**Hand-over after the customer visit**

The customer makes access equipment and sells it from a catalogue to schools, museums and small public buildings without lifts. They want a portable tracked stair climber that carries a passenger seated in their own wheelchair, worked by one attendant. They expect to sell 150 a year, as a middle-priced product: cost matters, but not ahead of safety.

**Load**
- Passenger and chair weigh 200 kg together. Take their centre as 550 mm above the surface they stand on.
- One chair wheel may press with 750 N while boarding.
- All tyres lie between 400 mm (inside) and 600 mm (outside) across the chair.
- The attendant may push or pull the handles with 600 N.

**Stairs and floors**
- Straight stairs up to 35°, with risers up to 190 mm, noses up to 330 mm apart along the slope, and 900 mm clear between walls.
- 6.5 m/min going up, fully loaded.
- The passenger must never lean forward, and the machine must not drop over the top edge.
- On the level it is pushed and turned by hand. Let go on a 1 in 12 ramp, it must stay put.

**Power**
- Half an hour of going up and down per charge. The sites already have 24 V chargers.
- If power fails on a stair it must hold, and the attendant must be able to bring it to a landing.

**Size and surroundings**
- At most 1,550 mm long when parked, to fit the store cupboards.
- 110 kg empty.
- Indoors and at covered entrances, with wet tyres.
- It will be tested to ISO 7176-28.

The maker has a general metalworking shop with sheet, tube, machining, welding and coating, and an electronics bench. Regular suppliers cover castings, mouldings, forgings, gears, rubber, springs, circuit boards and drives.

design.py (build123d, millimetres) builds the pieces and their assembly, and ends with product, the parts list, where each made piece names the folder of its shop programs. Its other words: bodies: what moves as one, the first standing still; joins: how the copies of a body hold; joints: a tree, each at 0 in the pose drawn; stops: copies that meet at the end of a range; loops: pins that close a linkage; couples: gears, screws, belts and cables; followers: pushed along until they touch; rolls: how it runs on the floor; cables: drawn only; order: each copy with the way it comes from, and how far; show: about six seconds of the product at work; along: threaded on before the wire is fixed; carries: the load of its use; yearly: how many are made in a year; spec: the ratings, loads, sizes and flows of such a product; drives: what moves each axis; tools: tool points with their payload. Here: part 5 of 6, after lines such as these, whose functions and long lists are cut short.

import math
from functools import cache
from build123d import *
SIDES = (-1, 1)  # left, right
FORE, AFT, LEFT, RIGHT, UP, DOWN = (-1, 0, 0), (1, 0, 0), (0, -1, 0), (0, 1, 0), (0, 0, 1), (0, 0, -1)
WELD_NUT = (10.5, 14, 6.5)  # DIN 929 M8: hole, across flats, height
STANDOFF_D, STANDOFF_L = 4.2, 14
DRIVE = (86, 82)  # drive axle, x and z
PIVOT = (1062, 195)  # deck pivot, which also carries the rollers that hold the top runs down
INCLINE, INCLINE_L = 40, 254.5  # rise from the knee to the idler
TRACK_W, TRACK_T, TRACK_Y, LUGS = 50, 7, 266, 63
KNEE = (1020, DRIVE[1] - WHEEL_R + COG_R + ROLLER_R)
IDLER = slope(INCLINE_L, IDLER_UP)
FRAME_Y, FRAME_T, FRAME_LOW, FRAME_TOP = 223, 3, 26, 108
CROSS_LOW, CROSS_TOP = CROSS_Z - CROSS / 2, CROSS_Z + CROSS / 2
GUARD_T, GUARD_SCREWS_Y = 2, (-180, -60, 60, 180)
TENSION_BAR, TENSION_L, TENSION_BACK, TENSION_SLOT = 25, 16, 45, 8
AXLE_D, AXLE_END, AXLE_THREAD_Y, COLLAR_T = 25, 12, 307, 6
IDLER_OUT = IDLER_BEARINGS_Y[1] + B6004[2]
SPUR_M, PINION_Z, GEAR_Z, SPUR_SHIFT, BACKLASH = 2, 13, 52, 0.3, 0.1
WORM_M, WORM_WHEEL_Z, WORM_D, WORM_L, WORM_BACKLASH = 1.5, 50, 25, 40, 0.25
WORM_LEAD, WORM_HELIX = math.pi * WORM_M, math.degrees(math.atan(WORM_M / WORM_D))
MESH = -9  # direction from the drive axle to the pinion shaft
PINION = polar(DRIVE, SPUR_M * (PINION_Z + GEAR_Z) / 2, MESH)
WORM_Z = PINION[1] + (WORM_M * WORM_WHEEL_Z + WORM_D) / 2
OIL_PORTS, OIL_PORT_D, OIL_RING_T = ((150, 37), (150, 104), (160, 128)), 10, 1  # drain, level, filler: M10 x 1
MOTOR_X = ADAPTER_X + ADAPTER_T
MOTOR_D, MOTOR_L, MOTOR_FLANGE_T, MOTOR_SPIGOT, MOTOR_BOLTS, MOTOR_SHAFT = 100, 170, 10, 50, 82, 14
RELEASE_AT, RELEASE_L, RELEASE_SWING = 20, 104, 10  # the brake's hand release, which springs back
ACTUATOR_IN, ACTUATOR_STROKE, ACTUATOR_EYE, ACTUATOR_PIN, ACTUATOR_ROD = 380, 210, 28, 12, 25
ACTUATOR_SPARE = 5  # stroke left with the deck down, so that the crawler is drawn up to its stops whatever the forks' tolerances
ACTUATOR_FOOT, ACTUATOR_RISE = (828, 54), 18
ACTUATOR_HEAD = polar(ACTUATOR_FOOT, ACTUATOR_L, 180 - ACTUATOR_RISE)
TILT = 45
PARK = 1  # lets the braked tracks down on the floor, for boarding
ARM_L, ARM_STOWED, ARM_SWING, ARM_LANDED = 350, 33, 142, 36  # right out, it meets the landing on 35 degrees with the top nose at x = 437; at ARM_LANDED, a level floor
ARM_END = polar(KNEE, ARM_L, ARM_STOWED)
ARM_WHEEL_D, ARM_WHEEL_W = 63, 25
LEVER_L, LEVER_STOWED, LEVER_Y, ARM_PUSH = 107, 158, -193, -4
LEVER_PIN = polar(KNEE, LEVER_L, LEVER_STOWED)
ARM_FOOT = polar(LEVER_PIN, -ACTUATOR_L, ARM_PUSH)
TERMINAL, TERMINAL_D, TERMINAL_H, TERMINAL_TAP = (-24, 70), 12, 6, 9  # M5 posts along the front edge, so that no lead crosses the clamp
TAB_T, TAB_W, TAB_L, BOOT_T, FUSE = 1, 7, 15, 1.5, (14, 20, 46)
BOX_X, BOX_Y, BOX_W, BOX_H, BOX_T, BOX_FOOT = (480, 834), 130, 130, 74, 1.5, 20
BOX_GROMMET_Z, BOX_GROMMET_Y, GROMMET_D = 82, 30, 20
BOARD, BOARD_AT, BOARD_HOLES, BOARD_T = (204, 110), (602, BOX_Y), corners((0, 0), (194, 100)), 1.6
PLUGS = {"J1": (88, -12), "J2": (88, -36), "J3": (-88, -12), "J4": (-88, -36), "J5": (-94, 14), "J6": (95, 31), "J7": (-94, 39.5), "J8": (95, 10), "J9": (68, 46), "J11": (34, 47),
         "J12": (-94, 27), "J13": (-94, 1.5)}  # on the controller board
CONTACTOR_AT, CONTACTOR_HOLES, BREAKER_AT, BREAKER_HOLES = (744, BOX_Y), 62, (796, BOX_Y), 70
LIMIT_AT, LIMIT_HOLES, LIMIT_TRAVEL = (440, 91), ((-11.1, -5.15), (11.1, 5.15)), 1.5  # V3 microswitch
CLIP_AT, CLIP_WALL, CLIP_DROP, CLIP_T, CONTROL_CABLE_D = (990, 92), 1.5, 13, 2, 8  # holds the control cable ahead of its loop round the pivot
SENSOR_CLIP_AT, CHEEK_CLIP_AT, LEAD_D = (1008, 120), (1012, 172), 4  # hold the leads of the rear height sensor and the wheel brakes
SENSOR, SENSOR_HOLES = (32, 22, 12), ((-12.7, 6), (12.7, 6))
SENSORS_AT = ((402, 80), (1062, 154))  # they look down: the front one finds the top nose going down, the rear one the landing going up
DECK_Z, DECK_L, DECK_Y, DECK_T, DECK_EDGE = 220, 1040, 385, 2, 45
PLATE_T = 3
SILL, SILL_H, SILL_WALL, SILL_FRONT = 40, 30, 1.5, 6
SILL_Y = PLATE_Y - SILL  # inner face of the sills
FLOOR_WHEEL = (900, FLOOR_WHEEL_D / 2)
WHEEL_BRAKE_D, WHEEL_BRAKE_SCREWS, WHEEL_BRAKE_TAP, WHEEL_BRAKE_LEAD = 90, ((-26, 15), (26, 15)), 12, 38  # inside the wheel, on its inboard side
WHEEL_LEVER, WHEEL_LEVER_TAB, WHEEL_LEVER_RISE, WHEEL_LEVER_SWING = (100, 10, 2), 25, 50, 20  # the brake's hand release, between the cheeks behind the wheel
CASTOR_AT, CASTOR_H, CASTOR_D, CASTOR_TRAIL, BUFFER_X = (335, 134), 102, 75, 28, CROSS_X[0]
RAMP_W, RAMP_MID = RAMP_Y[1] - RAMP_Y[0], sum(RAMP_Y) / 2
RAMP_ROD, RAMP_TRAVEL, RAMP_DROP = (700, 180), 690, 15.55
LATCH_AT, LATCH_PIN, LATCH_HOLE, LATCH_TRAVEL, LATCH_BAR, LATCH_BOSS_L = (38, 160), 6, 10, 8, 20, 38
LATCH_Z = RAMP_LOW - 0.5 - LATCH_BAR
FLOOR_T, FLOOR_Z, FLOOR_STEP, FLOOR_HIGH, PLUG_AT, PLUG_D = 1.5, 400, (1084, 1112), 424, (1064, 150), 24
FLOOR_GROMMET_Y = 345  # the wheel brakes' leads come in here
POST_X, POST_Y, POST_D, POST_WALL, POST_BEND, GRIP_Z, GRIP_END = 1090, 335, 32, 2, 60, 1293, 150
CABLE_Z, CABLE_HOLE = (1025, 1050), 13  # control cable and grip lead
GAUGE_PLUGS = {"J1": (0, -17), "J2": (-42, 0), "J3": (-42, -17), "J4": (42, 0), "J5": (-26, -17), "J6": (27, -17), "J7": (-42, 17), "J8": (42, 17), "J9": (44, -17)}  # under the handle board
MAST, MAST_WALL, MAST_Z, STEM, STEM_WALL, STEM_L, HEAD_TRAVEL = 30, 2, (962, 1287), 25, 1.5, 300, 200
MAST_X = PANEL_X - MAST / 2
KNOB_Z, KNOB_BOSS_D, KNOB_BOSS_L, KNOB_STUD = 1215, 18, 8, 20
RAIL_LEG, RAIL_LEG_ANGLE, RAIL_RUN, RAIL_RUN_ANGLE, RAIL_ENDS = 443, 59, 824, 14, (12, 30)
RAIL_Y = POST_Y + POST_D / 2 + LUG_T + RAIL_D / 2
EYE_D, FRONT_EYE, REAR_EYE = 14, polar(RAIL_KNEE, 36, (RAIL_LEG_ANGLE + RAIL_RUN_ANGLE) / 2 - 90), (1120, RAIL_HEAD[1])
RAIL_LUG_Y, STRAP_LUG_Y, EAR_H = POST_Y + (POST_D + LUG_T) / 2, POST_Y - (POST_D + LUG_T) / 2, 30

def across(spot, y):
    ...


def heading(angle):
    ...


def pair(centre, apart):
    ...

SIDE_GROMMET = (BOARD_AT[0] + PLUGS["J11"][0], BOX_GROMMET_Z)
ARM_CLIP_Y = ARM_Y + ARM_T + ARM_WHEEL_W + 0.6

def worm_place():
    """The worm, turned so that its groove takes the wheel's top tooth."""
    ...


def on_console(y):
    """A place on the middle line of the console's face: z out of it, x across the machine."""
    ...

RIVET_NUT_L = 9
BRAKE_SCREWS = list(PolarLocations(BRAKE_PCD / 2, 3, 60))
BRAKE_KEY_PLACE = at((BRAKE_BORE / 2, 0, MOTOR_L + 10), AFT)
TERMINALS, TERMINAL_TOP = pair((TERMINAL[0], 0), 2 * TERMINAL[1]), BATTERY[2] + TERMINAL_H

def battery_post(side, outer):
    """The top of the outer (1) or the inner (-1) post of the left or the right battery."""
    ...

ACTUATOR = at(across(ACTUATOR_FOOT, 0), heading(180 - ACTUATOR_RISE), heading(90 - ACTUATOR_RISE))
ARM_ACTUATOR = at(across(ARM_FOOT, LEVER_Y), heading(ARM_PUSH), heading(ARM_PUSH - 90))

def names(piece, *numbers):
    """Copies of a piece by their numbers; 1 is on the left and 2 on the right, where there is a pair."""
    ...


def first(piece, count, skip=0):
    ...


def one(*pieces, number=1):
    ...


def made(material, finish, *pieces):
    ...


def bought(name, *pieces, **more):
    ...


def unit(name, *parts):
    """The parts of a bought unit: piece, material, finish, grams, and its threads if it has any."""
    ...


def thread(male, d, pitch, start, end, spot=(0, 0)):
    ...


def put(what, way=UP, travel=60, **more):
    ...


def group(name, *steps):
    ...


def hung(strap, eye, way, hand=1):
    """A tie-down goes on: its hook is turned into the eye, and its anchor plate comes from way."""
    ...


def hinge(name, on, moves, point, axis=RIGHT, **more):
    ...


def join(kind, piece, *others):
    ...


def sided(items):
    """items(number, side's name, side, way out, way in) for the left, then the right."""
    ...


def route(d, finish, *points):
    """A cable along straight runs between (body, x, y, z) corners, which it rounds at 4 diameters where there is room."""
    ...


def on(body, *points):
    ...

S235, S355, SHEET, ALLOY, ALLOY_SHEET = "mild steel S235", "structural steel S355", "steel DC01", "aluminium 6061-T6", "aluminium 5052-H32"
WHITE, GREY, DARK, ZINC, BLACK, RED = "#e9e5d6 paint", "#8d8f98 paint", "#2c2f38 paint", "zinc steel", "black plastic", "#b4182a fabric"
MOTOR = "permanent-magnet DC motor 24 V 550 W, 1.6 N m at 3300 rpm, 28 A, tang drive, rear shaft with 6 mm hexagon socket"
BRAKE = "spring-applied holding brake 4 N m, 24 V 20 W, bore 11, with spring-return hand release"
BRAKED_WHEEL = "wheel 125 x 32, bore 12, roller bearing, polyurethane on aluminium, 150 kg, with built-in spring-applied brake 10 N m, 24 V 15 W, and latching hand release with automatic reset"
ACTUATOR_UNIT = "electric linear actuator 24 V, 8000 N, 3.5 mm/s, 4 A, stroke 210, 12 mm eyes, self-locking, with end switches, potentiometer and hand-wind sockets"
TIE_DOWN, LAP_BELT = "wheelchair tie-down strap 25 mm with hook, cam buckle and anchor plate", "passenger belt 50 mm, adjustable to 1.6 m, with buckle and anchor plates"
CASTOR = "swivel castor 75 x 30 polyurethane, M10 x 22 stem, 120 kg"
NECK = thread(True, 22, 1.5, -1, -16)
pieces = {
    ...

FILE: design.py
    **made(S235, WHITE, "Rail ferrule"), **made(SHEET, "black paint", "Post wing"), **made(S355, WHITE, "Castor gusset"),
    **bought("ISO10642 M5x16", "Guide screw"), **bought("ISO4026 M6x10", "Pivot set screw"),
    **bought("ISO7380 M3x6", "Board screw"), **bought("ISO7380 M4x8", "Switchgear screw", "Lid screw", "Console screw"),
    **bought("ISO7380 M5x8", "Housing screw", "Crank clip screw", "Terminal screw"), **bought("ISO7380 M5x12", "Flange screw", "Guard screw", "Clip screw", "Wheel brake screw"), **bought("ISO7380 M5x16", "Seat screw", "Cover screw"),
    **bought("ROD M6x190", "Clamp rod"), **bought("ISO4032 M5", "Crank clip nut"),
    **bought("ISO7380 M8x16", "Foot screw", "Anchor bolt", "Belt screw"), **bought("ISO7380 M8x20", "Lug bolt"), **bought("ISO7380 M8x40", "Rail head bolt"),
    **bought("ISO7380 M8x45", "Rail foot bolt"), **bought("ISO7380 M8x60", "Wheel bolt", finish="blackened steel"),
    **bought("ISO4762 M3x20", "Switch screw", "Sensor screw"), **bought("ISO4762 M4x45", "Brake screw"), **bought("ISO4762 M6x16", "Adapter screw"), **bought("ISO4762 M6x20", "Motor screw"),
    **bought("ISO4762 M6x30", "Reducer screw"), **bought("ISO4762 M6x60", "Slide bolt", finish=ZINC), **bought("ISO4017 M10x50", "Drive mount screw"),
    **bought("ISO4017 M10x60", "Tension screw"), **bought("ISO4017 M12x25", "Hub bolt"), **bought("ISO4032 M10", "Tension nut"),
    **bought("ISO10511 M3", "Switch nut", "Sensor nut"), **bought("ISO7040 M5", "Seat nut", "Clip nut"), **bought("ISO7040 M6", "Slide nut", "Clamp nut"), **bought("ISO7040 M8", "Wheel nut", "Rail foot nut", "Lug nut"), **bought("ISO7040 M10", "Bracket nut"), **bought("ISO7040 M12", "Axle nut"),
    **bought("CLINCH M4", "Panel nut", "Controller nut"), **bought("CLINCH M5", "Housing nut"), **bought("CLINCH M6", "Tray nut"), **bought("STANDOFF M3x14", "Standoff"),
    **bought("ISO2338 6x16", "Dowel"), **bought("DIN6799 9", "Clevis clip", "Ramp clip", "Arm clip"),
    **unit("hexagon weld nut DIN 929 M8", ("Belt nut", "steel", "steel", 6, thread(False, 8, 1.25, -0.9, WELD_NUT[2]))),
    **unit("endless rubber crawler belt 50 x 2756, steel cords for 3 kN working pull, 126 nylon-faced cogs, 63 lugs", ("Track", "rubber NR", "black rubber", 2350)),
    **unit("case-hardened, ground worm shaft of a 50:1 set for 50 mm centres, module 1.5, right hand, ends finished by its supplier", ("Worm", "case-hardening steel 16MnCr5", "steel", 565)),
    **unit("throated CuSn12Ni worm wheel of a 50:1 set for 50 mm centres, module 1.5, bore 20 with keyway", ("Worm wheel", "bronze", "bronze", 740)),
    **bought("BEARING 6004", "Idler bearing inner", "Thrust bearing inner", "Thrust bearing outer"), **bought("BEARING 6004", "Idler bearing outer", finish="blackened steel"),
    **bought("BEARING 6002", "Nose bearing outer", "Nose bearing inner"), **bought("BEARING 6203", "Pinion bearing outer", "Pinion bearing inner"),
    **unit("sealed ball bearing 6206-2RS, 30 x 62 x 16", ("Shaft bearing outer", "bearing steel", "steel", 140), ("Shaft bearing inner", "bearing steel", "steel", 60)),
    **unit("ball bearing 6909 C3, 45 x 68 x 12", ("Hub bearing outer", "bearing steel", "steel", 84), ("Hub bearing inner", "bearing steel", "steel", 48)),
    **unit("radial shaft seal DIN 3760 A 45 x 62 x 7", ("Shaft seal", "rubber FKM", "black rubber", 16)), **unit("radial shaft seal DIN 3760 A 20 x 35 x 7", ("Tail seal", "rubber FKM", "black rubber", 8)),
    **unit("end cap seal VK 32 x 7", ("Nose seal", "rubber FKM", "black rubber", 7)),
    **unit("screw plug DIN 908 M10 x 1, hexagon socket 5", ("Oil plug", "steel", ZINC, 7.3, thread(True, OIL_PORT_D, 1, 0, -8))),
    **unit("breather plug M10 x 1", ("Breather", "brass", "brass", 16, thread(True, OIL_PORT_D, 1, 0, -8))), **unit("sealing ring DIN 7603 A 10 x 14 x 1", ("Oil plug ring", "copper", "copper", 0.7)),
    **unit("rubber-metal bush 10 x 24 x 30, sleeve 38", ("Drive mount", "steel", ZINC, 48)), **unit("shim ring DIN 988 20 x 28 x 2", ("Pivot shim", "steel", "steel", 4.7)),
    **unit("flanged plastic plain bush 32 x 36 x 16, flange 40 x 2", ("Arm bush", "PA6-GF30", "dark grey plastic", 6)), **unit("polyamide wheel 63 x 25, bore 12, 150 kg", ("Arm wheel", "PA6", BLACK, 56)),
    **unit("hand crank with 6 mm hexagon, throw 40", ("Hand crank", "steel", ZINC, 52)), **unit("spring tool clip for 8 mm, M5", ("Crank clip", "PA6", BLACK, 2.5)),
    **unit("parallel key DIN 6885 A 8 x 7 x 40", ("Wheel key", "steel C45", "steel", 17)), **unit("parallel key DIN 6885 A 8 x 7 x 50", ("Gear key", "steel C45", "steel", 21)),
    **unit("parallel key DIN 6885 A 6 x 6 x 25", ("Worm wheel key", "steel C45", "steel", 7)), **unit("parallel key DIN 6885 A 4 x 4 x 16", ("Brake key", "steel C45", "steel", 2)),
    **bought("shaft circlip DIN 471 32 x 1.5, groove 30.3 x 1.6", "Roller circlip", material="spring steel", finish="blackened spring steel", grams=3.5),
    **bought("shaft circlip DIN 471 20 x 1.2, groove 19 x 1.3", "Worm circlip", material="spring steel", finish="blackened spring steel", grams=1.3),
    **unit("wedge lock washer pair M12, 19.5 x 13 x 2", ("Hub lock washer", "steel", ZINC, 2.4)),
    **unit("rubber-lined P-clip for 8 mm cable, M5", ("Cable clip", "steel", ZINC, 4)), **unit("rubber-lined P-clip for 4 mm cable, M5", ("Lead clip", "steel", ZINC, 3)),
    **unit("rubber grommet for a 13 mm hole, 11 mm bore", ("Upright grommet", "rubber", "black rubber", 0.4)),
    **unit("clevis pin 12 x 45 with clip groove", ("Clevis pin", "steel", ZINC, 48)),
    **unit("sintered bronze flanged bush 20 x 26 x 20, flange 32 x 3, ISO 2795", ("Pivot bush", "sintered bronze", "bronze", 34)),
    **unit("hole plug 30 mm, flat head 35", ("Hatch plug", "PA6", BLACK, 3)), **unit("hole plug 25 mm, flat head 30", ("Pivot plug", "PA6", BLACK, 2)),
    **unit("blind rivet nut M5, small flush head, sheet 0.5-3, steel", *[(name, "zinc steel", ZINC, 1.6, thread(False, 5, 0.8, -3, -RIVET_NUT_L)) for name in ("Guide nut", "Cover nut", "Guard nut")]),
    **unit("tube end plug for tube 70 x 30 x 1.5", ("Beam plug", "HDPE", BLACK, 9)), **unit("cable bush for a 22 mm hole, 18 mm bore", ("Cable bush", "PA6", BLACK, 2)),
    **unit("tube end plug for tube 25 x 1.5", ("Rail plug", "HDPE", BLACK, 3)),
    **bought("rubber grommet for a 20 mm hole, 20 x 15, 1.5 mm panel", "Grommet", material="rubber", finish="black rubber", grams=2, flexible=True),
    **unit("star knob 40, M8x20 stud, DIN 6336", ("Headrest knob", "PA6", BLACK, 30, thread(True, 8, 1.25, 0, -KNOB_STUD))),
    **unit("star knob 40, M8 bush, DIN 6336", ("Rail knob", "PA6", BLACK, 24, thread(False, 8, 1.25, 0, 14))),
    **unit("index plunger M12x1.5, pin 6, travel 8, spring return", ("Latch body", "steel", ZINC, 18, thread(True, 12, 1.5, -1, -LATCH_BAR)), ("Latch pin", "steel", "black", 16)),
    **unit("rubber buffer 40 x 30 with M10 stud", ("Down stop", "rubber", "black rubber", 70, thread(True, 10, 1.5, 0, 24))),
    **unit("rubber buffer 13 x 25 with M3 stud", ("Corner buffer", "rubber", "black rubber", 5, thread(True, 3, 0.5, 0, -5))),
    **unit(CASTOR, ("Castor head", "steel", ZINC, 110, thread(True, 10, 1.5, 0, 22)), ("Castor fork", "steel", ZINC, 230), ("Castor wheel", "polyurethane", "grey plastic", 130)),
    **unit(BRAKED_WHEEL, ("Floor wheel", "aluminium", "aluminium", 330), ("Floor tyre", "polyurethane", "#3c4044 rubber", 140), ("Wheel brake lever", "steel", ZINC, 12),
           ("Wheel brake", "steel", ZINC, 640, *[thread(False, 5, 0.8, -SILL / 2, WHEEL_BRAKE_TAP - SILL / 2, spot[::-1]) for spot in WHEEL_BRAKE_SCREWS])),
    **unit(MOTOR, ("Motor stator", "steel", "black paint", 3700, *[thread(False, 4, 0.7, MOTOR_L, MOTOR_L - 12, (p.position.X, p.position.Y)) for p in BRAKE_SCREWS]), ("Motor rotor", "steel", "steel", 2100)),
    **unit(BRAKE, ("Brake body", "steel", ZINC, 820), ("Brake disc", "steel", "black", 80), ("Brake lever", "steel", ZINC, 65)),
    **unit(ACTUATOR_UNIT, ("Actuator housing", "aluminium", "aluminium", 1530), ("Actuator rod", "stainless steel", "chrome", 650)),
    **unit("sealed lead-acid battery 12 V 20 Ah, 181 x 77 x 167", ("Battery", "ABS", "dark grey plastic", 6000, *[thread(False, 5, 0.8, TERMINAL_TOP, TERMINAL_TOP - TERMINAL_TAP, spot) for spot in TERMINALS])),
    **unit("battery terminal fuse 80 A 32 V, 2 kA breaking, in an insulating case, M5 tab", ("Terminal fuse", "PA6", "red plastic", 30)),
    **unit("insulated ring terminal M5 for 6 mm2", ("Ring terminal", "copper", "copper", 2.5)), **unit("rubber boot for a 12 mm battery post", ("Terminal boot", "rubber EPDM", "black rubber", 1.5)),
    **unit("laser distance sensor, class 1, range 50 to 1000, 24 V 1 W, 4 to 20 mA, 32 x 22 x 12", ("Height sensor", "ABS", BLACK, 15)),
    **unit("DC contactor 24 V coil, 80 A", ("Contactor", "PA6", BLACK, 190)), **unit("thermal circuit breaker (resetting fuse) 24 V 60 A, SAE J553 type 2", ("Circuit breaker", "PA6", BLACK, 45)),
    **unit("thermal gap pad 110 x 50 x 2.5, 3 W/m K", ("Gap pad", "silicone", "grey rubber", 37)), **unit("self-adhesive nylon support post 10 x 12", ("Board rest", "PA6", "white plastic", 1)),
    **unit("microswitch V3, 5 A, with overtravel plunger", ("Deck switch", "PA6", BLACK, 6), ("Deck switch plunger", "PA6", "red plastic", 0.2)),
    **unit("emergency stop button 22 mm, latching, 1 NC", ("Stop button", "PA6", "yellow plastic", 30, NECK), ("Stop button head", "PA6", "red plastic", 14)),
    **unit("key switch 22 mm, off and on, 1 NO", ("Key switch", "PA6", BLACK, 32, NECK), ("Key", "brass", "chrome", 24)),
    **unit("selector switch 22 mm, 3 positions, spring return, 2 NO", ("Selector switch", "PA6", BLACK, 36, NECK), ("Selector lever", "PA6", BLACK, 6)),
    **unit("panel nut M22 x 1.5", ("Control nut", "PA6", "grey plastic", 3, thread(False, 22, 1.5, 0, 4))),
    **unit("charging socket, 16 mm, 3 pins, 7 A, with inhibit pin", ("Charge socket", "zinc", "nickel", 12, thread(True, 16, 1, 0, -16))),
    **unit("panel nut M16 x 1", ("Charge socket nut", "brass", "nickel", 2, thread(False, 16, 1, 0, 4))),
    **unit("handlebar-end push button in a rubber body for 28 mm bore, momentary, 1 NO", ("Grip switch", "rubber EPDM", "black rubber", 14), ("Grip button", "stainless steel", "stainless steel", 5)),
    **unit("keyed circular connector, 16 ways, 7 A, panel socket", ("Control socket", "PA6", BLACK, 22, thread(True, PLUG_D, 1.5, 0, -14))),
    **unit("panel nut M24 x 1.5", ("Control socket nut", "PA6", BLACK, 3, thread(False, PLUG_D, 1.5, 0, 4))),
    **unit("keyed circular connector, 16 ways, 7 A, cable plug", ("Control plug", "PA6", BLACK, 30)),
    **unit(TIE_DOWN, ("Strap hook", "steel", "blackened steel", 40), ("Strap buckle", "zinc", "chrome", 45), ("Strap anchor", "steel", ZINC, 24),
           ("Left front strap", "fabric", RED, 22), ("Right front strap", "fabric", RED, 22), ("Left rear strap", "fabric", RED, 22), ("Right rear strap", "fabric", RED, 22)),
    **unit(LAP_BELT, ("Belt anchor", "steel", ZINC, 24), ("Left belt", "fabric", "black fabric", 75), ("Right belt", "fabric", "black fabric", 30), ("Belt buckle", "steel", BLACK, 90), ("Belt tongue", "steel", "chrome", 45)),
}
pieces["Tension block"]["threads"] = [thread(False, 10, 1.5, 0, TENSION_L)]
pieces["Idler axle"]["threads"] = [thread(True, AXLE_END, 1.75, s * (IDLER_OUT + 3), s * AXLE_THREAD_Y) for s in SIDES]

STRAPS = [[webbing] + one("Strap hook", "Strap buckle", "Strap anchor", number=n) for n, webbing in enumerate(one("Left front strap", "Right front strap", "Left rear strap", "Right rear strap"), 1)]
BELTS = [one("Left belt", "Belt buckle", "Belt anchor"), one("Right belt", "Belt tongue") + ["Belt anchor-2"]]
DECK_PAIRS = ("Sill", "Nose bar", "Wheel bearer", "Hatch ledge", "Side plate", "Inner runner", "Outer runner", "Corner fitting", "Deck fork", "Castor bracket", "Castor gusset", "Pivot sleeve", "Latch boss", "Backing plate", "Rail clevis", "Deck lug", "Housing lug",
              "Grip strip", "Hatch plug", "Pivot pin", "Pivot set screw", "Pivot plug", "Wheel sleeve", "Wheel bolt", "Wheel nut", "Castor head", "Down stop", "Latch body", "Foot plate", "Upright", "Gusset", "Rail lug",
              "Handgrip", "Grip switch", "Grip button", "Console end", "Pivot shim", "Wheel brake", "Post wing", "Side rail", "Rail eye", "Rail ferrule", "Rail sleeve", "Rail plug", "Rail foot bolt", "Rail foot nut", "Rail head bolt",
              "Rail knob", "Brace", "Anchor bolt", "Anchor plate", "Cable bush", "Strap lug", "Corner buffer", "Belt nut", "Belt screw")
bodies = {
    "crawler": ["Side frame-1"],
    "drive shaft": one("Drive shaft", "Gear key", "Output gear") + [c for p in ("Wheel key", "Shaft bearing inner", "Drive wheel", "Hub washer", "Hub lock washer", "Hub bolt", "Wheel flange", "Hub bearing inner") for c in names(p)] + first("Flange screw", 8),
    "pinion shaft": one("Pinion shaft", "Worm wheel", "Worm wheel key") + names("Pinion bearing inner"),
    "worm": one("Worm", "Thrust bearing inner", "Nose bearing inner", "Worm circlip"),
    "rotor": one("Motor rotor", "Brake disc", "Brake key"),
    "switch plunger": one("Deck switch plunger"),
    "actuator": one("Actuator housing"),
    "actuator rod": one("Actuator rod"),
    "brake lever": one("Brake lever"),
    "arm actuator": names("Actuator housing", 2),
    "arm actuator rod": names("Actuator rod", 2),
    "landing arm": one("Arm tube", "Arm axle") + [c for p in ("Arm bush", "Arm plate", "Arm lever", "Arm clip") for c in names(p)] + one("Clevis pin", "Clevis clip", number=4),

    "deck": one("Deck plate", "Front bar", "Tie bar", "Hand crank", "Rear housing", "Hatch", "Housing floor", "Control socket", "Control socket nut", "Control plug", "Cross panel", "Console", "Handle board", "Stop button", "Stop button head", "Key switch", "Key",
                "Charge socket", "Charge socket nut", "Headrest post", "Knob boss", "Crank clip", "Crank clip screw", "Crank clip nut") + one("Clevis pin", "Clevis clip", number=2) + [c for p in DECK_PAIRS for c in names(p)]
            + [c for p, count in (("Joist", 4), ("Rail bush", 4), ("Upright grommet", 4), ("Bracket nut", 4), ("Housing nut", 9), ("Housing screw", 9), ("Foot screw", 8), ("Panel nut", 6), ("Console screw", 6),
                                  ("Selector switch", 3), ("Selector lever", 3), ("Control nut", 5), ("Lug bolt", 6), ("Lug nut", 6), ("Wheel brake screw", 4)) for c in first(p, count)]
            + first("Standoff", 4, 4) + first("Board screw", 4, 4) + names("Grommet", 6, 7) + names("Lead clip", 2, 3) + names("Clip screw", 3, 4) + names("Clip nut", 3, 4) + sum(STRAPS + BELTS, []),
    "headrest": one("Headrest stem", "Headrest cap", "Headrest slide", "Pad plate", "Headrest pad") + names("Slide spacer") + names("Slide bolt") + names("Slide nut"),
    "headrest knob": one("Headrest knob"),
    **dict(sided(lambda n, word, s, out, back: [
        (f"{word} idler", one("Idler wheel", number=n) + names("Wheel flange", n + 2) + names("Idler bearing outer", n, n + 2) + first("Flange screw", 4, 4 + 4 * n)),
        (f"{word} knee roller", names("Roller", n)), (f"{word} top roller", names("Roller", n + 2)),
        (f"{word} floor wheel", one("Floor wheel", "Floor tyre", number=n)), (f"{word} castor fork", names("Castor fork", n)), (f"{word} castor wheel", names("Castor wheel", n)),
        (f"{word} wheel brake lever", names("Wheel brake lever", n)),
        (f"{word} ramp", one("Ramp", "Ramp rod", number=n) + first("Ramp clip", 2, 2 * n - 2)), (f"{word} arm wheel", names("Arm wheel", n)), (f"{word} latch", names("Latch pin", n))])),
}

joins = [  # MIG fillets on tube and plate, stitch welds on sheet, TIG on aluminium
    *sided(lambda n, word, s, out, back: [
        *join("weld", f"Side frame-{n}", "Drive cross member-1", "Battery tray-1", *names("Cross member"), "Cross tube-1", *one("Track beam", "Riser beam", "Tension block", number=n)),
        *join("weld", f"Frame fork-{n}", "Cross member-2"), *join("weld", f"Arm fork-{n}", "Cross member-1"), *join("weld", "Arm tube-1", *one("Arm plate", "Arm lever", number=n)),
        *join("weld", f"{word.capitalize()} track cover-1", *one("Cover plate", "Cover rib", number=n)),
        *join("weld", f"Sill-{n}", *first("Joist", 4), *one("Side plate", "Outer runner", "Corner fitting", number=n), "Deck plate-1"),
        *join("weld", f"Hatch ledge-{n}", "Joist-4", "Deck plate-1"),
        *join("weld", f"Inner runner-{n}", *first("Joist", 4), "Front bar-1", "Tie bar-1", f"Latch boss-{n}"),
        *join("weld", f"Outer runner-{n}", *first("Joist", 4), "Front bar-1", f"Pivot sleeve-{n}"),
        *join("weld", f"Nose bar-{n}", *one("Inner runner", "Outer runner", number=n)), *join("weld", f"Wheel bearer-{n}", *names("Joist", 3, 4)),
        *join("weld", "Deck plate-1", *one("Inner runner", "Outer runner", "Nose bar", "Wheel bearer", number=n)),
        *join("weld", f"Side plate-{n}", f"Pivot sleeve-{n}", "Rear housing-1"),
        *join("weld", "Joist-3", f"Deck fork-{n}"), *join("weld", f"Castor bracket-{n}", *names("Joist", 2, 3)), *join("weld", f"Castor gusset-{n}", f"Castor bracket-{n}", "Joist-2"),
        *join("weld", "Deck plate-1", *one("Rail clevis", "Deck lug", number=n)),
        *join("weld", "Rear housing-1", *one("Backing plate", "Anchor plate", "Housing lug", number=n)), *join("weld", f"Side plate-{n}", f"Backing plate-{n}"),
        *join("weld", f"Upright-{n}", *one("Foot plate", "Gusset", "Rail lug", "Strap lug", number=n), "Cross panel-1"),
        *join("weld", f"Gusset-{n}", f"Foot plate-{n}"), *join("weld", f"Side rail-{n}", *one("Rail eye", "Rail ferrule", number=n), *names("Rail bush", n, n + 2)),
        *join("weld", "Console-1", f"Console end-{n}"), *join("weld", f"Post wing-{n}", "Headrest post-1", "Cross panel-1"),
        *join("press", f"Bearing seat-{n}", f"Shaft bearing outer-{n}"), *join("press", "Drive shaft-1", f"Shaft bearing inner-{n}"),
        *join("press", f"Idler wheel-{n}", *names("Idler bearing outer", n, n + 2)),
        *join("press", ("Reducer case-1", "Reducer lid-1")[n - 1], f"Shaft seal-{n}"),
        *join("press", "Output gear-1", f"Hub bearing inner-{n}"), *join("press", "Pinion shaft-1", f"Pinion bearing inner-{n}"), *join("press", "Reducer case-1", f"Dowel-{n}"),
        *join("press", "Cross tube-1", f"Pivot bush-{n}"), *join("press", "Arm tube-1", f"Arm bush-{n}"), *join("press", "Drive cross member-1", f"Drive mount-{n}"), *join("weld", "Cross panel-1", f"Belt nut-{n}"),
        *join("press", f"Upright-{n}", f"Grip switch-{n}", *names("Upright grommet", n, n + 2)), *join("press", f"Side rail-{n}", f"Rail plug-{n}"), *join("glue", f"Upright-{n}", f"Handgrip-{n}"), *join("glue", f"Side rail-{n}", f"Rail sleeve-{n}"),
        *join("press", f"Track beam-{n}", f"Beam plug-{n}"), *join("press", f"Riser beam-{n}", f"Beam plug-{n + 2}"), *join("press", f"Backing plate-{n}", f"Cable bush-{n}"),
        *join("crimp", f"Track beam-{n}", *first("Guide nut", 5, 5 * n - 5), *first("Cover nut", 4, 5 * n - 5)),
        *join("crimp", f"Riser beam-{n}", *first("Guide nut", 2, 8 + 2 * n), f"Cover nut-{5 * n}"), *join("crimp", f"Cross member-{n}", *first("Guard nut", 4, 4 * n - 4)),
        *join("snap", f"Hatch plug-{n}", "Hatch-1"), *join("snap", f"Pivot plug-{n}", f"Side plate-{n}"), *join("glue", f"Grip strip-{n}", "Deck plate-1"),
        *join("rests", "Hatch-1", f"Hatch ledge-{n}"), *join("linked", f"Strap hook-{n}", f"Rail eye-{n}"), *join("linked", f"Strap hook-{n + 2}", f"Strap lug-{n}")]),
    *[[buckle, webbing, "clamp"] for webbing, _, buckle, _ in STRAPS],
    *join("snap", "Worm circlip-1", "Worm-1"), *[[f"Roller circlip-{n}", "Knee axle-1" if n < 3 else "Cross tube-1", "snap"] for n in range(1, 5)],
    *join("weld", "Deck plate-1", *first("Joist", 4), "Rear housing-1"),
    *join("weld", "Headrest post-1", "Cross panel-1", "Knob boss-1"), *join("weld", "Headrest cap-1", "Headrest stem-1", "Headrest slide-1"), *join("weld", "Pad plate-1", "Headrest slide-1"),
    *join("glue", "Headrest pad-1", "Pad plate-1"), *join("glue", "Battery clamp-1", *names("Battery pad")), *join("glue", "Heat spreader-1", "Belly guard-1", "Gap pad-1"),
    *join("glue", "Board rest-1", "Belly guard-1"), *join("rests", "Hatch-1", "Joist-4"),
    *join("press", "Worm-1", "Thrust bearing inner-1", "Nose bearing inner-1"), *join("press", "Reducer case-1", "Nose seal-1", "Nose bearing outer-1"), *join("press", "Motor adapter-1", "Tail seal-1"),
    *join("press", "Belly guard-1", *first("Standoff", 4), *first("Controller nut", 8)), *join("press", "Console-1", *first("Standoff", 4, 4)),
    *join("press", "Housing floor-1", *first("Housing nut", 9)), *join("press", "Cross panel-1", *first("Panel nut", 6)), *join("press", "Battery tray-1", "Tray nut-1"),
    *join("snap", "Controller lid-1", *first("Grommet", 5)), *join("snap", "Housing floor-1", *names("Grommet", 6, 7)), *join("snap", "Crank clip-1", "Hand crank-1"),
    *join("press", "Battery-1", *names("Terminal boot")), *join("press", "Battery-2", *names("Terminal boot", 3, 4)),
    *join("press", "Control plug-1", "Control socket-1"),  # pushed home and locked by its coupling ring
]

STROKE = [-ACTUATOR_SPARE, ACTUATOR_STROKE - ACTUATOR_SPARE]
joints = [
    hinge("track", "crawler", "drive shaft", across(DRIVE, 0)),
    hinge("tilt", "crawler", "deck", across(PIVOT, 0), range=[0, TILT]),
    hinge("pinion", "crawler", "pinion shaft", across(PINION, 0)),
    hinge("worm", "crawler", "worm", (PINION[0], 0, WORM_Z), AFT),
    hinge("rotor", "crawler", "rotor", (MOTOR_X, 0, WORM_Z), AFT),
    hinge("actuator swing", "crawler", "actuator", across(ACTUATOR_FOOT, 0)),
    {"name": "actuator stroke", "type": "slide", "on": "actuator", "moves": "actuator rod", "at": list(across(ACTUATOR_HEAD, 0)), "axis": list(heading(180 - ACTUATOR_RISE)), "range": STROKE},
    hinge("landing arm", "crawler", "landing arm", across(KNEE, 0), range=[0, ARM_SWING]),
    hinge("arm actuator swing", "crawler", "arm actuator", across(ARM_FOOT, LEVER_Y)),
    {"name": "arm actuator stroke", "type": "slide", "on": "arm actuator", "moves": "arm actuator rod", "at": list(across(LEVER_PIN, LEVER_Y)), "axis": list(heading(ARM_PUSH)), "range": STROKE},
    hinge("brake release", "crawler", "brake lever", (MOTOR_X + MOTOR_L + RELEASE_AT, 0, WORM_Z), UP, range=[0, RELEASE_SWING], holds_by="hand"),
    {"name": "deck switch", "type": "slide", "on": "crawler", "moves": "switch plunger", "at": list(across(LIMIT_AT, FRAME_Y)), "axis": list(UP), "range": [0, LIMIT_TRAVEL]},
    {"name": "headrest knob", "type": "screw", "on": "deck", "moves": "headrest knob", "at": [MAST_X, 0, KNOB_Z], "axis": list(RIGHT), "pitch": 1.25, "range": [0, 3240], "comes_out": True},
    {"name": "headrest", "type": "slide", "on": "deck", "moves": "headrest", "at": [MAST_X, 0, MAST_Z[1]], "axis": list(UP), "range": [0, HEAD_TRAVEL], "comes_out": True,
     "after": {"headrest knob": 360}, "holds_by": ["Headrest knob-1", "Headrest stem-1"]},
    *sided(lambda n, word, s, out, back: [
        hinge(f"{word} idler", "crawler", f"{word} idler", across(IDLER, s * TRACK_Y)),
        hinge(f"{word} knee roller", "crawler", f"{word} knee roller", across(KNEE, s * TRACK_Y)),
        hinge(f"{word} top roller", "crawler", f"{word} top roller", across(PIVOT, s * TRACK_Y)),
        hinge(f"{word} floor wheel", "deck", f"{word} floor wheel", across(FLOOR_WHEEL, s * (SILL_Y + SILL / 2)), holds_by=one("Wheel brake", "Floor wheel", number=n)),
        hinge(f"{word} wheel brake release", "deck", f"{word} wheel brake lever", across(FLOOR_WHEEL, s * SILL_Y), range=[0, WHEEL_LEVER_SWING], holds_by=one("Wheel brake", "Wheel brake lever", number=n)),
        hinge(f"{word} castor swivel", "deck", f"{word} castor fork", (CASTOR_AT[0], s * CASTOR_AT[1], CASTOR_H), UP),
        hinge(f"{word} castor wheel", f"{word} castor fork", f"{word} castor wheel", (CASTOR_AT[0] + CASTOR_TRAIL, s * CASTOR_AT[1], CASTOR_D / 2)),
        hinge(f"{word} arm wheel", "landing arm", f"{word} arm wheel", across(ARM_END, s * (ARM_CLIP_Y - ARM_WHEEL_W / 2))),
        {"name": f"{word} latch", "type": "slide", "on": "deck", "moves": f"{word} latch", "at": [LATCH_AT[0], s * LATCH_AT[1], LATCH_Z], "axis": list(DOWN), "range": [0, LATCH_TRAVEL]},
        {"name": f"{word} ramp", "type": "turn-slide", "on": "deck", "moves": f"{word} ramp", "at": list(across(RAMP_ROD, s * RAMP_MID)), "axis": list(FORE), "about": list(LEFT),
         "range": {"slide": [0, RAMP_TRAVEL], "turn": [0, RAMP_DROP]}, "after": {"tilt": PARK, f"{word} latch": LATCH_TRAVEL, f"{word} ramp.slide": RAMP_TRAVEL}, "holds_by": [f"Latch pin-{n}", f"Ramp-{n}"]}]),
]

couples = [
    {"follows": "pinion", "drive": "track", "ratio": -GEAR_Z / PINION_Z, "between": ["Pinion shaft-1", "Output gear-1"]},
    {"follows": "worm", "drive": "pinion", "ratio": -WORM_WHEEL_Z, "between": ["Worm-1", "Worm wheel-1"]},
    {"follows": "rotor", "drive": "worm", "ratio": 1, "between": ["Motor rotor-1", "Worm-1"]},
    *sided(lambda n, word, s, out, back: [
        {"follows": f"{word} idler", "drive": "track", "between": one("Idler wheel", "Drive wheel", number=n), "belt": f"Track-{n}"},
        {"follows": f"{word} knee roller", "drive": "track", "between": [f"Roller-{n}", f"Drive wheel-{n}"], "belt": f"Track-{n}"},
        {"follows": f"{word} top roller", "drive": "track", "between": [f"Roller-{n + 2}", f"Drive wheel-{n}"], "belt": f"Track-{n}", "crossed": True}]),
]

UPHILL, DOWNHILL, UNDER_RISE = heading(INCLINE), heading(INCLINE + 180), heading(INCLINE - 90)
FACE_OUT = list(on_console(0).z_axis.direction)
FACE_IN = [-v for v in FACE_OUT]
THROUGH_HATCH = [[0, 0, 35], [35, 0, 0], [0, 0, 200]]
bearing = lambda kind, n=1: one(f"{kind} bearing outer", f"{kind} bearing inner", number=n)
order = [
    # The track frame is welded and coated
    {"put": ["Side frame-1"]}, put("Tension block-1", RIGHT), put(["Drive cross member-1", "Battery tray-1", *names("Cross member")], RIGHT), put(names("Frame fork") + names("Arm fork")), put("Cross tube-1", RIGHT, 120),
    put("Side frame-2", RIGHT, 120), put("Tension block-2", LEFT), *sided(lambda n, word, s, out, back: [put(one("Track beam", "Riser beam", number=n), out)]), put("Tray nut-1", DOWN, 10), put(names("Drive mount"), AFT, 45),
    put(first("Guide nut", 10) + first("Guard nut", 8), DOWN, 12), put(first("Guide nut", 4, 10), UNDER_RISE, 12), put(first("Cover nut", 5), LEFT, 12), put(first("Cover nut", 5, 5), RIGHT, 12),
    put(names("Beam plug"), FORE, 15), put(names("Beam plug", 3, 4), UPHILL, 15),
    put(one("Deck switch", "Deck switch plunger", "Cable clip", "Lead clip") + names("Height sensor"), LEFT, 20),
    put(names("Switch screw") + names("Clip screw") + first("Sensor screw", 4), LEFT, 25), put(names("Switch nut") + names("Clip nut") + first("Sensor nut", 4), RIGHT, 12),
    # Reducer, motor and brake
    group("worm", {"put": ["Worm-1"]}, put(bearing("Thrust"), AFT, 40), put("Worm circlip-1", AFT, 20)), group("adapter", {"put": ["Motor adapter-1"]}, put("Tail seal-1", FORE, 15)),
    group("pinion", {"put": ["Pinion shaft-1"]}, put("Worm wheel key-1", heading(MESH), 12), put("Worm wheel-1", LEFT), put(bearing("Pinion"), LEFT, 20), put(bearing("Pinion", 2), RIGHT, 20)),
    # The two shafts are laid in mesh and lowered into the case together: each one's wheel reaches over a bearing of the other
    group("gear train", {"put": ["Output gear-1"]}, put(bearing("Hub"), LEFT, 30), put(bearing("Hub", 2), RIGHT, 30), put("@pinion", heading(MESH), 60)),
    group("lid", {"put": ["Reducer lid-1"]}, put("Shaft seal-2", LEFT, 30)),
    group("motor", {"put": one("Motor stator", "Motor rotor")}, put("Brake key-1", list((worm_place() * BRAKE_KEY_PLACE).z_axis.direction), 10), put(one("Brake body", "Brake disc", "Brake lever"), AFT, 40), put(first("Brake screw", 3), AFT)),
    group("drive", {"put": ["Reducer case-1"]}, put("Shaft seal-1", RIGHT, 100), put(names("Dowel"), RIGHT, 15), put("@gear train", RIGHT, 100),
          {"put": ["@worm"], "path": [[WORM_L + 10, 0, 0], [160, 0, 0]], "lead": WORM_LEAD, "at": [PINION[0], 0, WORM_Z]}, put(bearing("Nose"), FORE, 25), put("Nose seal-1", FORE, 12),
          put("Lid gasket-1", RIGHT, 30), put("@lid", RIGHT, 30), put(first("Reducer screw", 6), RIGHT), put(first("Oil plug ring", 3), RIGHT, 10), put(names("Oil plug") + ["Breather-1"], RIGHT, 15),
          put("Adapter gasket-1", AFT, 20), put("@adapter", AFT, 25), put(first("Adapter screw", 4), AFT, 30), put("@motor", AFT, 20), put(first("Motor screw", 4), AFT, 30)),
    put("@drive", UP, 200), put(names("Drive mount screw"), AFT, 60),
    group("shaft", {"put": ["Drive shaft-1"]}, put("Gear key-1", heading(MESH), 12)), put("@shaft", RIGHT, 600),
    group("left seat", {"put": ["Bearing seat-1"]}, put(bearing("Shaft", 1), LEFT, 30)), group("right seat", {"put": ["Bearing seat-2"]}, put(bearing("Shaft", 2), RIGHT, 30)),
    # Landing arm
    group("landing arm", {"put": ["Arm tube-1"]}, put("Arm plate-1", LEFT, 210), put("Arm plate-2", RIGHT, 210), put(names("Arm lever"), LEFT), put("Arm axle-1", RIGHT, 200),
          *sided(lambda n, word, s, out, back: [put(one("Arm bush", "Arm wheel", number=n), out, 35)]), put(names("Arm clip"), DOWN, 20)),
    put("@landing arm", AFT, 340), put("Knee axle-1", RIGHT, 600), put("Idler axle-1", UPHILL),
    # Wheels, guides and tracks
    *sided(lambda n, word, s, out, back: [
        put(f"@{word} seat", out, 90), put(first("Seat screw", 4, 4 * n - 4), out, 20), put(first("Seat nut", 4, 4 * n - 4), back, 15), put(f"Wheel key-{n}", heading(MESH), 12), put(f"Drive wheel-{n}", out, 70), put(f"Hub washer-{n}", out, 20),
        put(f"Hub lock washer-{n}", out, 20), put(f"Hub bolt-{n}", out, 35),
        group(f"{word} idler", {"put": [f"Idler wheel-{n}"]}, put(bearing("Idler", n), back, 25), put(f"Bearing spacer-{n}", out, 50), put(bearing("Idler", n + 2), out, 25)),
        put(f"Axle spacer-{n}", out, 90), put(f"@{word} idler", out, 80), put(f"Axle collar-{n}", out, 30), put(f"Axle nut-{n}", out, 30),
        put(names("Roller", n, n + 2), out, 80), put(names("Roller circlip", n, n + 2), out, 12),
        put(f"Track guide-{n}", DOWN, 20), put(first("Guide screw", 5, 5 * n - 5), DOWN, 20), put(f"Riser guide-{n}", UNDER_RISE, 20), put(first("Guide screw", 2, 8 + 2 * n), UNDER_RISE, 20),
        put(f"Track-{n}", out, 70), put(names("Wheel flange", n, n + 2), out, 20), put(first("Flange screw", 4, 4 * n - 4) + first("Flange screw", 4, 4 * n + 4), out, 20),
        group(f"{word} tensioner", {"put": [f"Tension screw-{n}"]}, put(f"Tension nut-{n}", UPHILL, 50)), put(f"@{word} tensioner", DOWNHILL, 40),
        group(f"{word} cover", {"put": [f"{word.capitalize()} track cover-1"]}, put(one("Cover plate", "Cover rib", number=n), out, 10)),
        put(f"@{word} cover", out, 20), put(first("Cover screw", 5, 5 * n - 5), out, 20), put(f"Pivot bush-{n}", out, 30)]),
    # Controller, whose lid goes on once its leads are connected; the landing arm's actuator; batteries
    group("controller", {"put": ["Belly guard-1"]}, put(first("Standoff", 4) + first("Controller nut", 8), DOWN, 20), put(one("Heat spreader", "Board rest"), UP, 20), put("Gap pad-1", UP, 10),
          put(one("Controller board", "Contactor", "Circuit breaker"), UP, 20), put(first("Board screw", 4) + first("Switchgear screw", 4), UP, 12)),
    put("@controller", DOWN, 90), put(first("Guard screw", 8), DOWN, 12),
    put(one("Actuator housing", "Actuator rod", number=2), heading(ARM_PUSH + 85), 200), put(names("Clevis pin", 3, 4), RIGHT), put(names("Clevis clip", 3, 4), UP, 30),
    group("lid with grommets", {"put": ["Controller lid-1"]}, put(first("Grommet", 2), FORE, 10), put(first("Grommet", 2, 2), AFT, 10), put("Grommet-5", LEFT, 10)),
    put("@lid with grommets", UP, 120), put(first("Lid screw", 4), UP, 12),
    put("Clamp rod-1", UP, 20), put(names("Battery"), UP, 200), group("clamp", {"put": ["Battery clamp-1"]}, put(names("Battery pad"), DOWN, 30)), put("@clamp", UP, 60), put("Clamp nut-1", UP, 15),
    put(first("Ring terminal", 3) + ["Terminal fuse-1"], UP, 50), put(first("Terminal screw", 4), UP, 12), put(first("Terminal boot", 4), UP, 15),
    # The deck is welded and coated, and gets its wheels and ramps
    group("housing", {"put": ["Rear housing-1"]}, put(names("Backing plate") + names("Anchor plate"), DOWN), put(names("Housing lug"), FORE, 20)),
    group("floor", {"put": ["Housing floor-1"]}, put(first("Housing nut", 4), AFT, 8), put(first("Housing nut", 3, 4), FORE, 8), put(first("Housing nut", 2, 7), DOWN, 8),
          put(names("Grommet", 6, 7), DOWN, 10), put("Control socket-1", DOWN, 20), put("Control socket nut-1", UP, 20)),
    group("deck", {"put": first("Joist", 4)}, put(names("Sill"), UP), put(names("Hatch ledge") + names("Wheel bearer"), UP), put(names("Deck fork"), DOWN), put(names("Inner runner") + names("Outer runner"), DOWN),
          put(one("Front bar", "Tie bar"), RIGHT, 780), put(names("Nose bar"), UP, 30),
          *sided(lambda n, word, s, out, back: [
              group(f"{word} castor bracket", {"put": [f"Castor bracket-{n}"]}, put(f"Castor gusset-{n}", UP, 90)), put(f"@{word} castor bracket", DOWN),
              put(f"Latch boss-{n}", DOWN, 20), put(f"Pivot sleeve-{n}", out, 60), put(one("Side plate", "Corner fitting", number=n), out, 50)]),
          put("Deck plate-1", UP, 300), put("@housing", UP, 280), put(names("Rail clevis") + names("Deck lug"), UP, 20), put(names("Grip strip"), UP, 10), put(names("Corner buffer"), FORE, 10), {"put": names("Cable bush"), "path": [[0, 0, -80], [120, 0, 0]]},
          {"put": ["@floor"], "path": [[0, 0, -100], [200, 0, 0]]}, put(first("Housing screw", 4), FORE, 12), put(first("Housing screw", 3, 4), AFT, 12), put(first("Housing screw", 2, 7), UP, 12),
          put("Crank clip-1", AFT, 10), put("Crank clip nut-1", AFT, 12), put("Crank clip screw-1", FORE, 12), put("Hand crank-1", AFT, 15),
          put(one("Actuator housing", "Actuator rod"), DOWN, 100), put("Clevis pin-2", LEFT), put("Clevis clip-2", DOWN, 20),
          put(names("Castor head") + names("Castor fork") + names("Castor wheel") + names("Down stop"), DOWN, 40), {"put": names("Bracket nut"), "path": [[0, 0, 25], [-60, 0, 0]]}, put(names("Bracket nut", 3, 4), UP, 25),
          *sided(lambda n, word, s, out, back: [
              group(f"{word} floor wheel", {"put": one("Floor wheel", "Floor tyre", "Wheel brake", "Wheel brake lever", number=n)}, put(f"Wheel sleeve-{n}", out, 50)), put(f"@{word} floor wheel", DOWN, 120), put(f"Wheel bolt-{n}", out, 70), put(f"Wheel nut-{n}", back, 20),
              put(f"Lead clip-{n + 1}", back, 10), put(names("Wheel brake screw", n, n + 2) + [f"Clip screw-{n + 2}"], back, 15), put(f"Clip nut-{n + 2}", out, 12),
              {"put": [f"Ramp-{n}"], "path": [[-RAMP_TRAVEL - 3, 0, 0], [-25, 0, -6], [-50, 0, 0]]}, put(f"Ramp rod-{n}", back, 225), put(first("Ramp clip", 2, 2 * n - 2), DOWN, 40), put(one("Latch body", "Latch pin", number=n), DOWN, 35)])),
    put("@deck", UP, 260), put(names("Pivot shim"), AFT, 40), *sided(lambda n, word, s, out, back: [put(f"Pivot pin-{n}", out, 120), put(f"Pivot set screw-{n}", AFT, 15), put(f"Pivot plug-{n}", out, 15)]),
    {"put": ["Clevis pin-1"], "path": [[0, -52, 0], *THROUGH_HATCH]}, {"put": ["Clevis clip-1"], "path": THROUGH_HATCH},
    # Column, rails and restraints
    group("column", {"put": ["Cross panel-1"]}, put("Headrest post-1", FORE, 20), put("Post wing-1", LEFT, 20), put("Post wing-2", RIGHT, 20), put("Knob boss-1", RIGHT, 15),
          *sided(lambda n, word, s, out, back: [put(f"Upright-{n}", out, 30), put(f"Foot plate-{n}", DOWN, 20), put(f"Gusset-{n}", AFT, 40), put(f"Rail lug-{n}", out, 20), put(f"Strap lug-{n}", back, 20)]),
          put(first("Panel nut", 4), DOWN, 8), put(first("Panel nut", 2, 4) + names("Belt nut"), UP, 8),
          *sided(lambda n, word, s, out, back: [put(names("Upright grommet", n, n + 2), back, 10), put(f"Handgrip-{n}", back, 140), put(one("Grip switch", "Grip button", number=n), back, 35)])),
    put("@column", UP, 30), put(first("Foot screw", 8), UP, 20),
    group("console", {"put": ["Console-1"]}, put("Console end-1", LEFT, 10), put("Console end-2", RIGHT, 10), put(first("Standoff", 4, 4), FACE_OUT, 20), put("Handle board-1", FACE_IN, 20), put(first("Board screw", 4, 4), FACE_IN, 10),
          put(one("Stop button", "Stop button head", "Key switch", "Key", "Charge socket") + first("Selector switch", 3) + first("Selector lever", 3), FACE_OUT, 55), put(first("Control nut", 5) + ["Charge socket nut-1"], FACE_IN, 48)),
    put("@console", AFT, 40), put(first("Console screw", 4), UP, 12), put(first("Console screw", 2, 4), DOWN, 12),
    *sided(lambda n, word, s, out, back: [
        group(f"{word} rail", {"put": [f"Side rail-{n}"]}, put(f"Rail eye-{n}", DOWN, 30), put(f"Rail ferrule-{n}", heading(RAIL_LEG_ANGLE + 180), 95), put(names("Rail bush", n, n + 2), out, 30),
              put(f"Rail sleeve-{n}", heading(RAIL_RUN_ANGLE), 760), put(f"Rail plug-{n}", heading(RAIL_RUN_ANGLE), 20)),
        put(f"Brace-{n}", out, 40), put(f"@{word} rail", UP, 60), *hung(STRAPS[n - 1], across(FRONT_EYE, s * RAIL_Y), out), *hung(STRAPS[n + 1], across(REAR_EYE, s * STRAP_LUG_Y), UP, -s),
        put(BELTS[n - 1][2], DOWN, 10), {"put": BELTS[n - 1][:1], "in_place": "threaded"}, put(BELTS[n - 1][1], DOWN, 10),
        put(one("Rail foot bolt", "Rail head bolt", number=n) + names("Lug bolt", n, n + 2, n + 4), out, 55), put(one("Rail foot nut", "Rail knob", number=n) + names("Lug nut", n, n + 2, n + 4), back, 20)]),
    put(names("Anchor bolt"), UP, 20), put(names("Belt screw"), DOWN, 20), put("Control plug-1", DOWN, 25),
    group("headrest", {"put": ["Headrest cap-1"]}, put("Headrest stem-1", DOWN, 20), put("Headrest slide-1", DOWN, 20), put("Pad plate-1", FORE, 20), put(names("Slide spacer"), DOWN, 200),
          put(names("Slide bolt"), LEFT, 70), put(names("Slide nut"), RIGHT, 20), put("Headrest pad-1", FORE, 20)),
    put("@headrest", UP, 320), put("Headrest knob-1", RIGHT, 30),
    group("hatch", {"put": ["Hatch-1"]}, put(names("Hatch plug"), UP, 15)), put("@hatch", UP, 40),
]


def plug(name, height=0):
    """Where a lead ends on the controller board, or a corner above it."""
    return BOARD_AT[0] + PLUGS[name][0], BOARD_AT[1] + PLUGS[name][1], height or CROSS_LOW - GUARD_T + STANDOFF_L + BOARD_T + 1


def in_console(y, up, deep):
    return tuple((on_console(y) * Pos(0, up, -deep)).position)


def gauge_plug(name, deep=STANDOFF_L + BOARD_T + 1):
    return in_console(*GAUGE_PLUGS[name], deep)


def in_grommet(x, side, dy=0, dz=0):
    """A corner in line with a grommet of the controller's lid."""
    return x, BOX_Y + side * BOX_GROMMET_Y + dy, BOX_GROMMET_Z + dz


def in_clip(spot, face, d):
    """Two corners in line with the loop of a cable clip on an inboard face, the front one first."""
    return [(spot[0] + s * 24, face - math.copysign(d / 2 + CLIP_WALL, face), spot[1] + CLIP_DROP) for s in SIDES]


def lead_end(side, outer, way):
    """Where a lead leaves the ring terminal on a battery's post."""
    return tuple(battery_post(side, outer) + Vector(way) * TAB_L + (0, 0, TAB_T / 2))


def wheel_brake_lead(s):
    """Through the inner cheek's window, over the pivot's sleeve, and up into the rear housing to the back of the control socket."""
    x, z = FLOOR_WHEEL[0], FLOOR_WHEEL[1] + WHEEL_BRAKE_LEAD
    clip, entry, pin = in_clip(CHEEK_CLIP_AT, s * (SILL_Y - PLATE_T), LEAD_D), (PLUG_AT[0], s * FLOOR_GROMMET_Y), (PLUG_AT[0] - 6, PLUG_AT[1] + s * 6)
    return route(LEAD_D, "grey PVC", *on("deck", (x, s * SILL_Y, z), (x, s * 324, z), *clip, (DECK_L + 8, clip[1][1], DECK_Z), (*entry, FLOOR_Z - 40), (*entry, FLOOR_Z + 30), (*pin, FLOOR_Z + 30), (*pin, FLOOR_Z + 14)))


def control_lead(y, name, deep, lane):
    """From the back of a control on the console to its plug under the handle board."""
    return route(3, "black PVC", *on("deck", in_console(y, 0, deep), in_console(y, 0, lane), gauge_plug(name, lane), gauge_plug(name)))


def grip_lead(s, name):
    """From the button in a grip's end, down inside the upright, and behind the cross panel to the handle board."""
    low = CABLE_Z[1]
    return route(3, "black PVC", *on("deck", (POST_X, s * (GRIP_END + 28), GRIP_Z), (POST_X, s * (POST_Y - 30), GRIP_Z), (POST_X, s * POST_Y, GRIP_Z - 30), (POST_X, s * POST_Y, low), (POST_X, s * 280, low),
                                     gauge_plug(name, 44), gauge_plug(name)))


BREAKER_IN, BREAKER_OUT = [(*spot, CROSS_LOW + 33) for spot in pair(BREAKER_AT, 30)]
CONTACTOR_OUT, CONTACTOR_IN = [(*spot, CROSS_LOW + 57) for spot in pair(CONTACTOR_AT, 24)]
ON_ACTUATOR, ON_ARM_ACTUATOR = ([tuple((place * Pos(46, y, 22)).position) for y in (26, 50)] for place in (ACTUATOR, ARM_ACTUATOR))
PLUS, MINUS = tuple(battery_post(1, 1) + (-TAB_L - FUSE[0] / 2, 0, 5 - FUSE[2])), lead_end(-1, 1, FORE)
FRONT_SENSOR, REAR_SENSOR = ((x - s * SENSOR[0] / 2, FRAME_Y - SENSOR[2] / 2, z - 5) for s, (x, z) in zip(SIDES, SENSORS_AT))
# Supply rails
#   BAT 24 V, 60 A: two 12 V 20 Ah batteries in series, through the 80 A fuse on the plus post and the 60 A breaker to the 80 A contactor (6 mm2).
#     The breaker and the board's three fuses reset themselves once the key is off.
#   +24V, 33 A and 57 A at the peak: from the contactor to the 85 A terminal J1 of the controller, with the battery's minus lead on J2 (6 mm2).
#   KEY 24 V, 0.6 A: from BAT through the board's fuse F1, the key and the stop button to the contactor's coil, the regulators and the height sensors,
#     so that key or stop button cuts all three motors and lets all three brakes close.
#   AUX 24 V, 9 A: from +24V through F2 to the brakes and the relays' coils.      ACT 24 V, 8 A: from AUX through the transistor Q6 to the relays' contacts.
#   +12V and +5V, 0.1 A each, and +3V3, 1 mA: regulators U3, U4 and U7, for the gate driver, the processor and the inclinometer.
# Loads and inputs
#   Track motor, 28 A, limited to 56 A: the bridge on its heat spreader, gate driver U1, shunts R1 to R4, terminals J3 and J4, two 6 mm2 leads.
#   Track brake, 0.83 A: Q5, plug J5, two-core lead.      Contactor coil, 0.3 A: Q7, and with BAT plug J8.
#   Wheel brakes, 0.63 A each: F3 and Q8, two cores of the control cable to the socket in the rear housing, and a two-core lead from there to each.
#   Tilt actuator, 4 A: relays K1 and K2; its potentiometer gives the deck's angle; plug J6, five-core lead.
#   Landing arm's actuator, 4 A: relays K3 and K4; its potentiometer gives the arm's angle; plug J11, five-core lead. U8 measures the actuators' current.
#   Inclinometer U6, on the controller, gives the track frame's slope.      Deck switch: input at plug J7, two-core lead.
#   Front and rear height sensors, 4 to 20 mA: plugs J12 and J13, three-core leads.
#   Key, stop button, travel, tilt and landing selectors, both grip buttons, charging socket (4 A) with its inhibit pin, battery lamps: handle board,
#     14-core cable down the right upright to the socket in the rear housing, and a 16-core loop round the pivot to plug J9.
# Interlocks
#   The deck follows the slope: CARRY up to 22.5 degrees, then two degrees for each one, to TILT at 35. Tracks and arm wait while it is over 2 degrees off.
#   On the level it rises past CARRY only with the arm on the floor. On a slope LOWER is ignored. Past 36 degrees the tracks only run back the way they came.
#   The chair is backed against the rear housing. The deck stays down if the actuator's current shows over 1300 N m, which is 200 kg in the deck's middle.
#   Going up, the tracks stop with the top nose at x = 700 on every slope: the rear sensor's limit follows the inclinometer, as 138 + 362 tan(slope).
#     From there they run only while the arm's wheels are within 10 of the landing, by that height and the arm's angle, and no further than the arm reaches.
#     Drawn in, the arm lets the machine down level.
#   Going down, they stop 40 after the front sensor has lost the floor, and stay barred until the arm has tipped the machine on to the flight.
#     They then run only with the arm's wheels within 10 of the landing, until the nose is at x = 750. A sensor under 4 mA bars travel toward the nose.
#   The bridge reverses only after 10 ms with all its switches off, in which the high-side gates' capacitors empty.
#   The relays change over only while Q6 is off, and ACT's voltage then shows a welded contact or a shorted Q6. On that, on current or movement
#     that wasn't asked for, or on its watchdog, the processor opens Q6 and the contactor.
#   The wheel brakes are released only while the deck is down and a grip button is held.
# Without power: the hand crank winds the tracks at the motor's rear shaft, from the left side under the raised deck, while the other hand holds the brake's release open.
#   A turning worm doesn't hold the load; the brake does, as soon as the release is let go. The actuators are wound from the bay between them, or through the hatch.
#   On the level, the lever behind each floor wheel is pulled down to free its brake. It stays so until it is pushed up, or the coil is next fed.
cables = [
    route(5.5, "black PVC", *on("crawler", lead_end(-1, -1, RIGHT), lead_end(1, -1, LEFT))),
    route(5.5, "red PVC", *on("crawler", PLUS, (*PLUS[:2], 130), in_grommet(886, -1, 3.2), in_grommet(818, -1, 3.2), BREAKER_IN)),
    route(5.5, "black PVC", *on("crawler", MINUS, (876, *MINUS[1:]), (876, MINUS[1], BOX_GROMMET_Z - 4), in_grommet(876, -1, -3.2, -4), in_grommet(744, -1, -3.2), plug("J2", BOX_GROMMET_Z), plug("J2"))),
    route(5.5, "red PVC", *on("crawler", BREAKER_OUT, (782, 145, 68), (766, 142, 89), CONTACTOR_IN)),
    route(5.5, "red PVC", *on("crawler", CONTACTOR_OUT, plug("J1", 89), plug("J1"))),
    route(2.5, "red PVC", *on("crawler", BREAKER_OUT, (782, 158, 65), (716, 158, 65), plug("J8", 65), plug("J8"))),
    route(3, "black PVC", *on("crawler", (CONTACTOR_AT[0] - 20, 140, 70), plug("J8", 70), plug("J8"))),
    route(5.5, "red PVC", *on("crawler", plug("J3"), plug("J3", 80), in_grommet(490, -1, 3.2, -2), in_grommet(450, -1, 3.2, -2), (380, 80, 96), (380, 49, 112))),
    route(5.5, "black PVC", *on("crawler", plug("J4"), plug("J4", 80), in_grommet(490, -1, -3.2, -2), in_grommet(450, -1, -3.2, -2), (380, 76, 84), (380, 46, 102))),
    route(4, "grey PVC", *on("crawler", plug("J5"), plug("J5", 86), in_grommet(502, -1, 0, 4), in_grommet(464, -1, 0, 4), (428, 66, 96), (428, 40, 105))),
    route(3, "grey PVC", *on("crawler", plug("J7"), plug("J7", BOX_GROMMET_Z + 4), in_grommet(494, 1, 0, 4), in_grommet(466, 1, 0, 4), (466, 200, 88), (492, 203, 88), (486, 217, LIMIT_AT[1]), (LIMIT_AT[0] + 22, 217, LIMIT_AT[1]))),
    route(LEAD_D, "black PVC", *on("crawler", plug("J12"), plug("J12", BOX_GROMMET_Z - 2), in_grommet(490, 1, -3, -2), in_grommet(462, 1, -3, -2), (462, *FRONT_SENSOR[1:]), FRONT_SENSOR)),
    route(LEAD_D, "black PVC", *on("crawler", plug("J13"), plug("J13", 70), (512, 163, 88), in_grommet(492, 1, 3, -2), in_grommet(458, 1, 3, -2), (468, 199, 56), (530, 199, 38), (790, 199, 38),
                                   (850, 219, 120), *in_clip(SENSOR_CLIP_AT, FRAME_Y, LEAD_D), REAR_SENSOR)),
    wheel_brake_lead(-1), wheel_brake_lead(1),
    route(6, "grey PVC", *on("actuator", *ON_ACTUATOR), *on("crawler", (850, 58, 160), (864, 120, 150), in_grommet(864, 1, -4.2), in_grommet(800, 1, -4.2), plug("J6", BOX_GROMMET_Z + 4), plug("J6"))),
    route(6, "grey PVC", *on("arm actuator", *ON_ARM_ACTUATOR), *on("crawler", (515, -125, 36), (515, -15, 36), across(SIDE_GROMMET, 30), plug("J11", BOX_GROMMET_Z), plug("J11"))),

    route(CONTROL_CABLE_D, "grey PVC", *on("crawler", plug("J9"), plug("J9", BOX_GROMMET_Z), (764, 172, BOX_GROMMET_Z), in_grommet(804, 1, 3.2), in_grommet(856, 1, 3.2), (886, 215, 92),
                                           *in_clip(CLIP_AT, FRAME_Y, CONTROL_CABLE_D), (1110, 170, 170)),
          *on("deck", (*PLUG_AT, 270), (*PLUG_AT, FLOOR_Z - 56))),
    route(CONTROL_CABLE_D, "grey PVC", *on("deck", (*PLUG_AT, FLOOR_Z + 14), (*PLUG_AT, 444), (POST_X, POST_Y, 438), (POST_X, POST_Y, 600), (POST_X, POST_Y + 9.5, 900), (POST_X, POST_Y + 9.5, CABLE_Z[0] + 1),
                                           (POST_X, 270, CABLE_Z[0] + 1), (POST_X + 8, 80, CABLE_Z[0] - 24), gauge_plug("J1", 62), gauge_plug("J1"))),
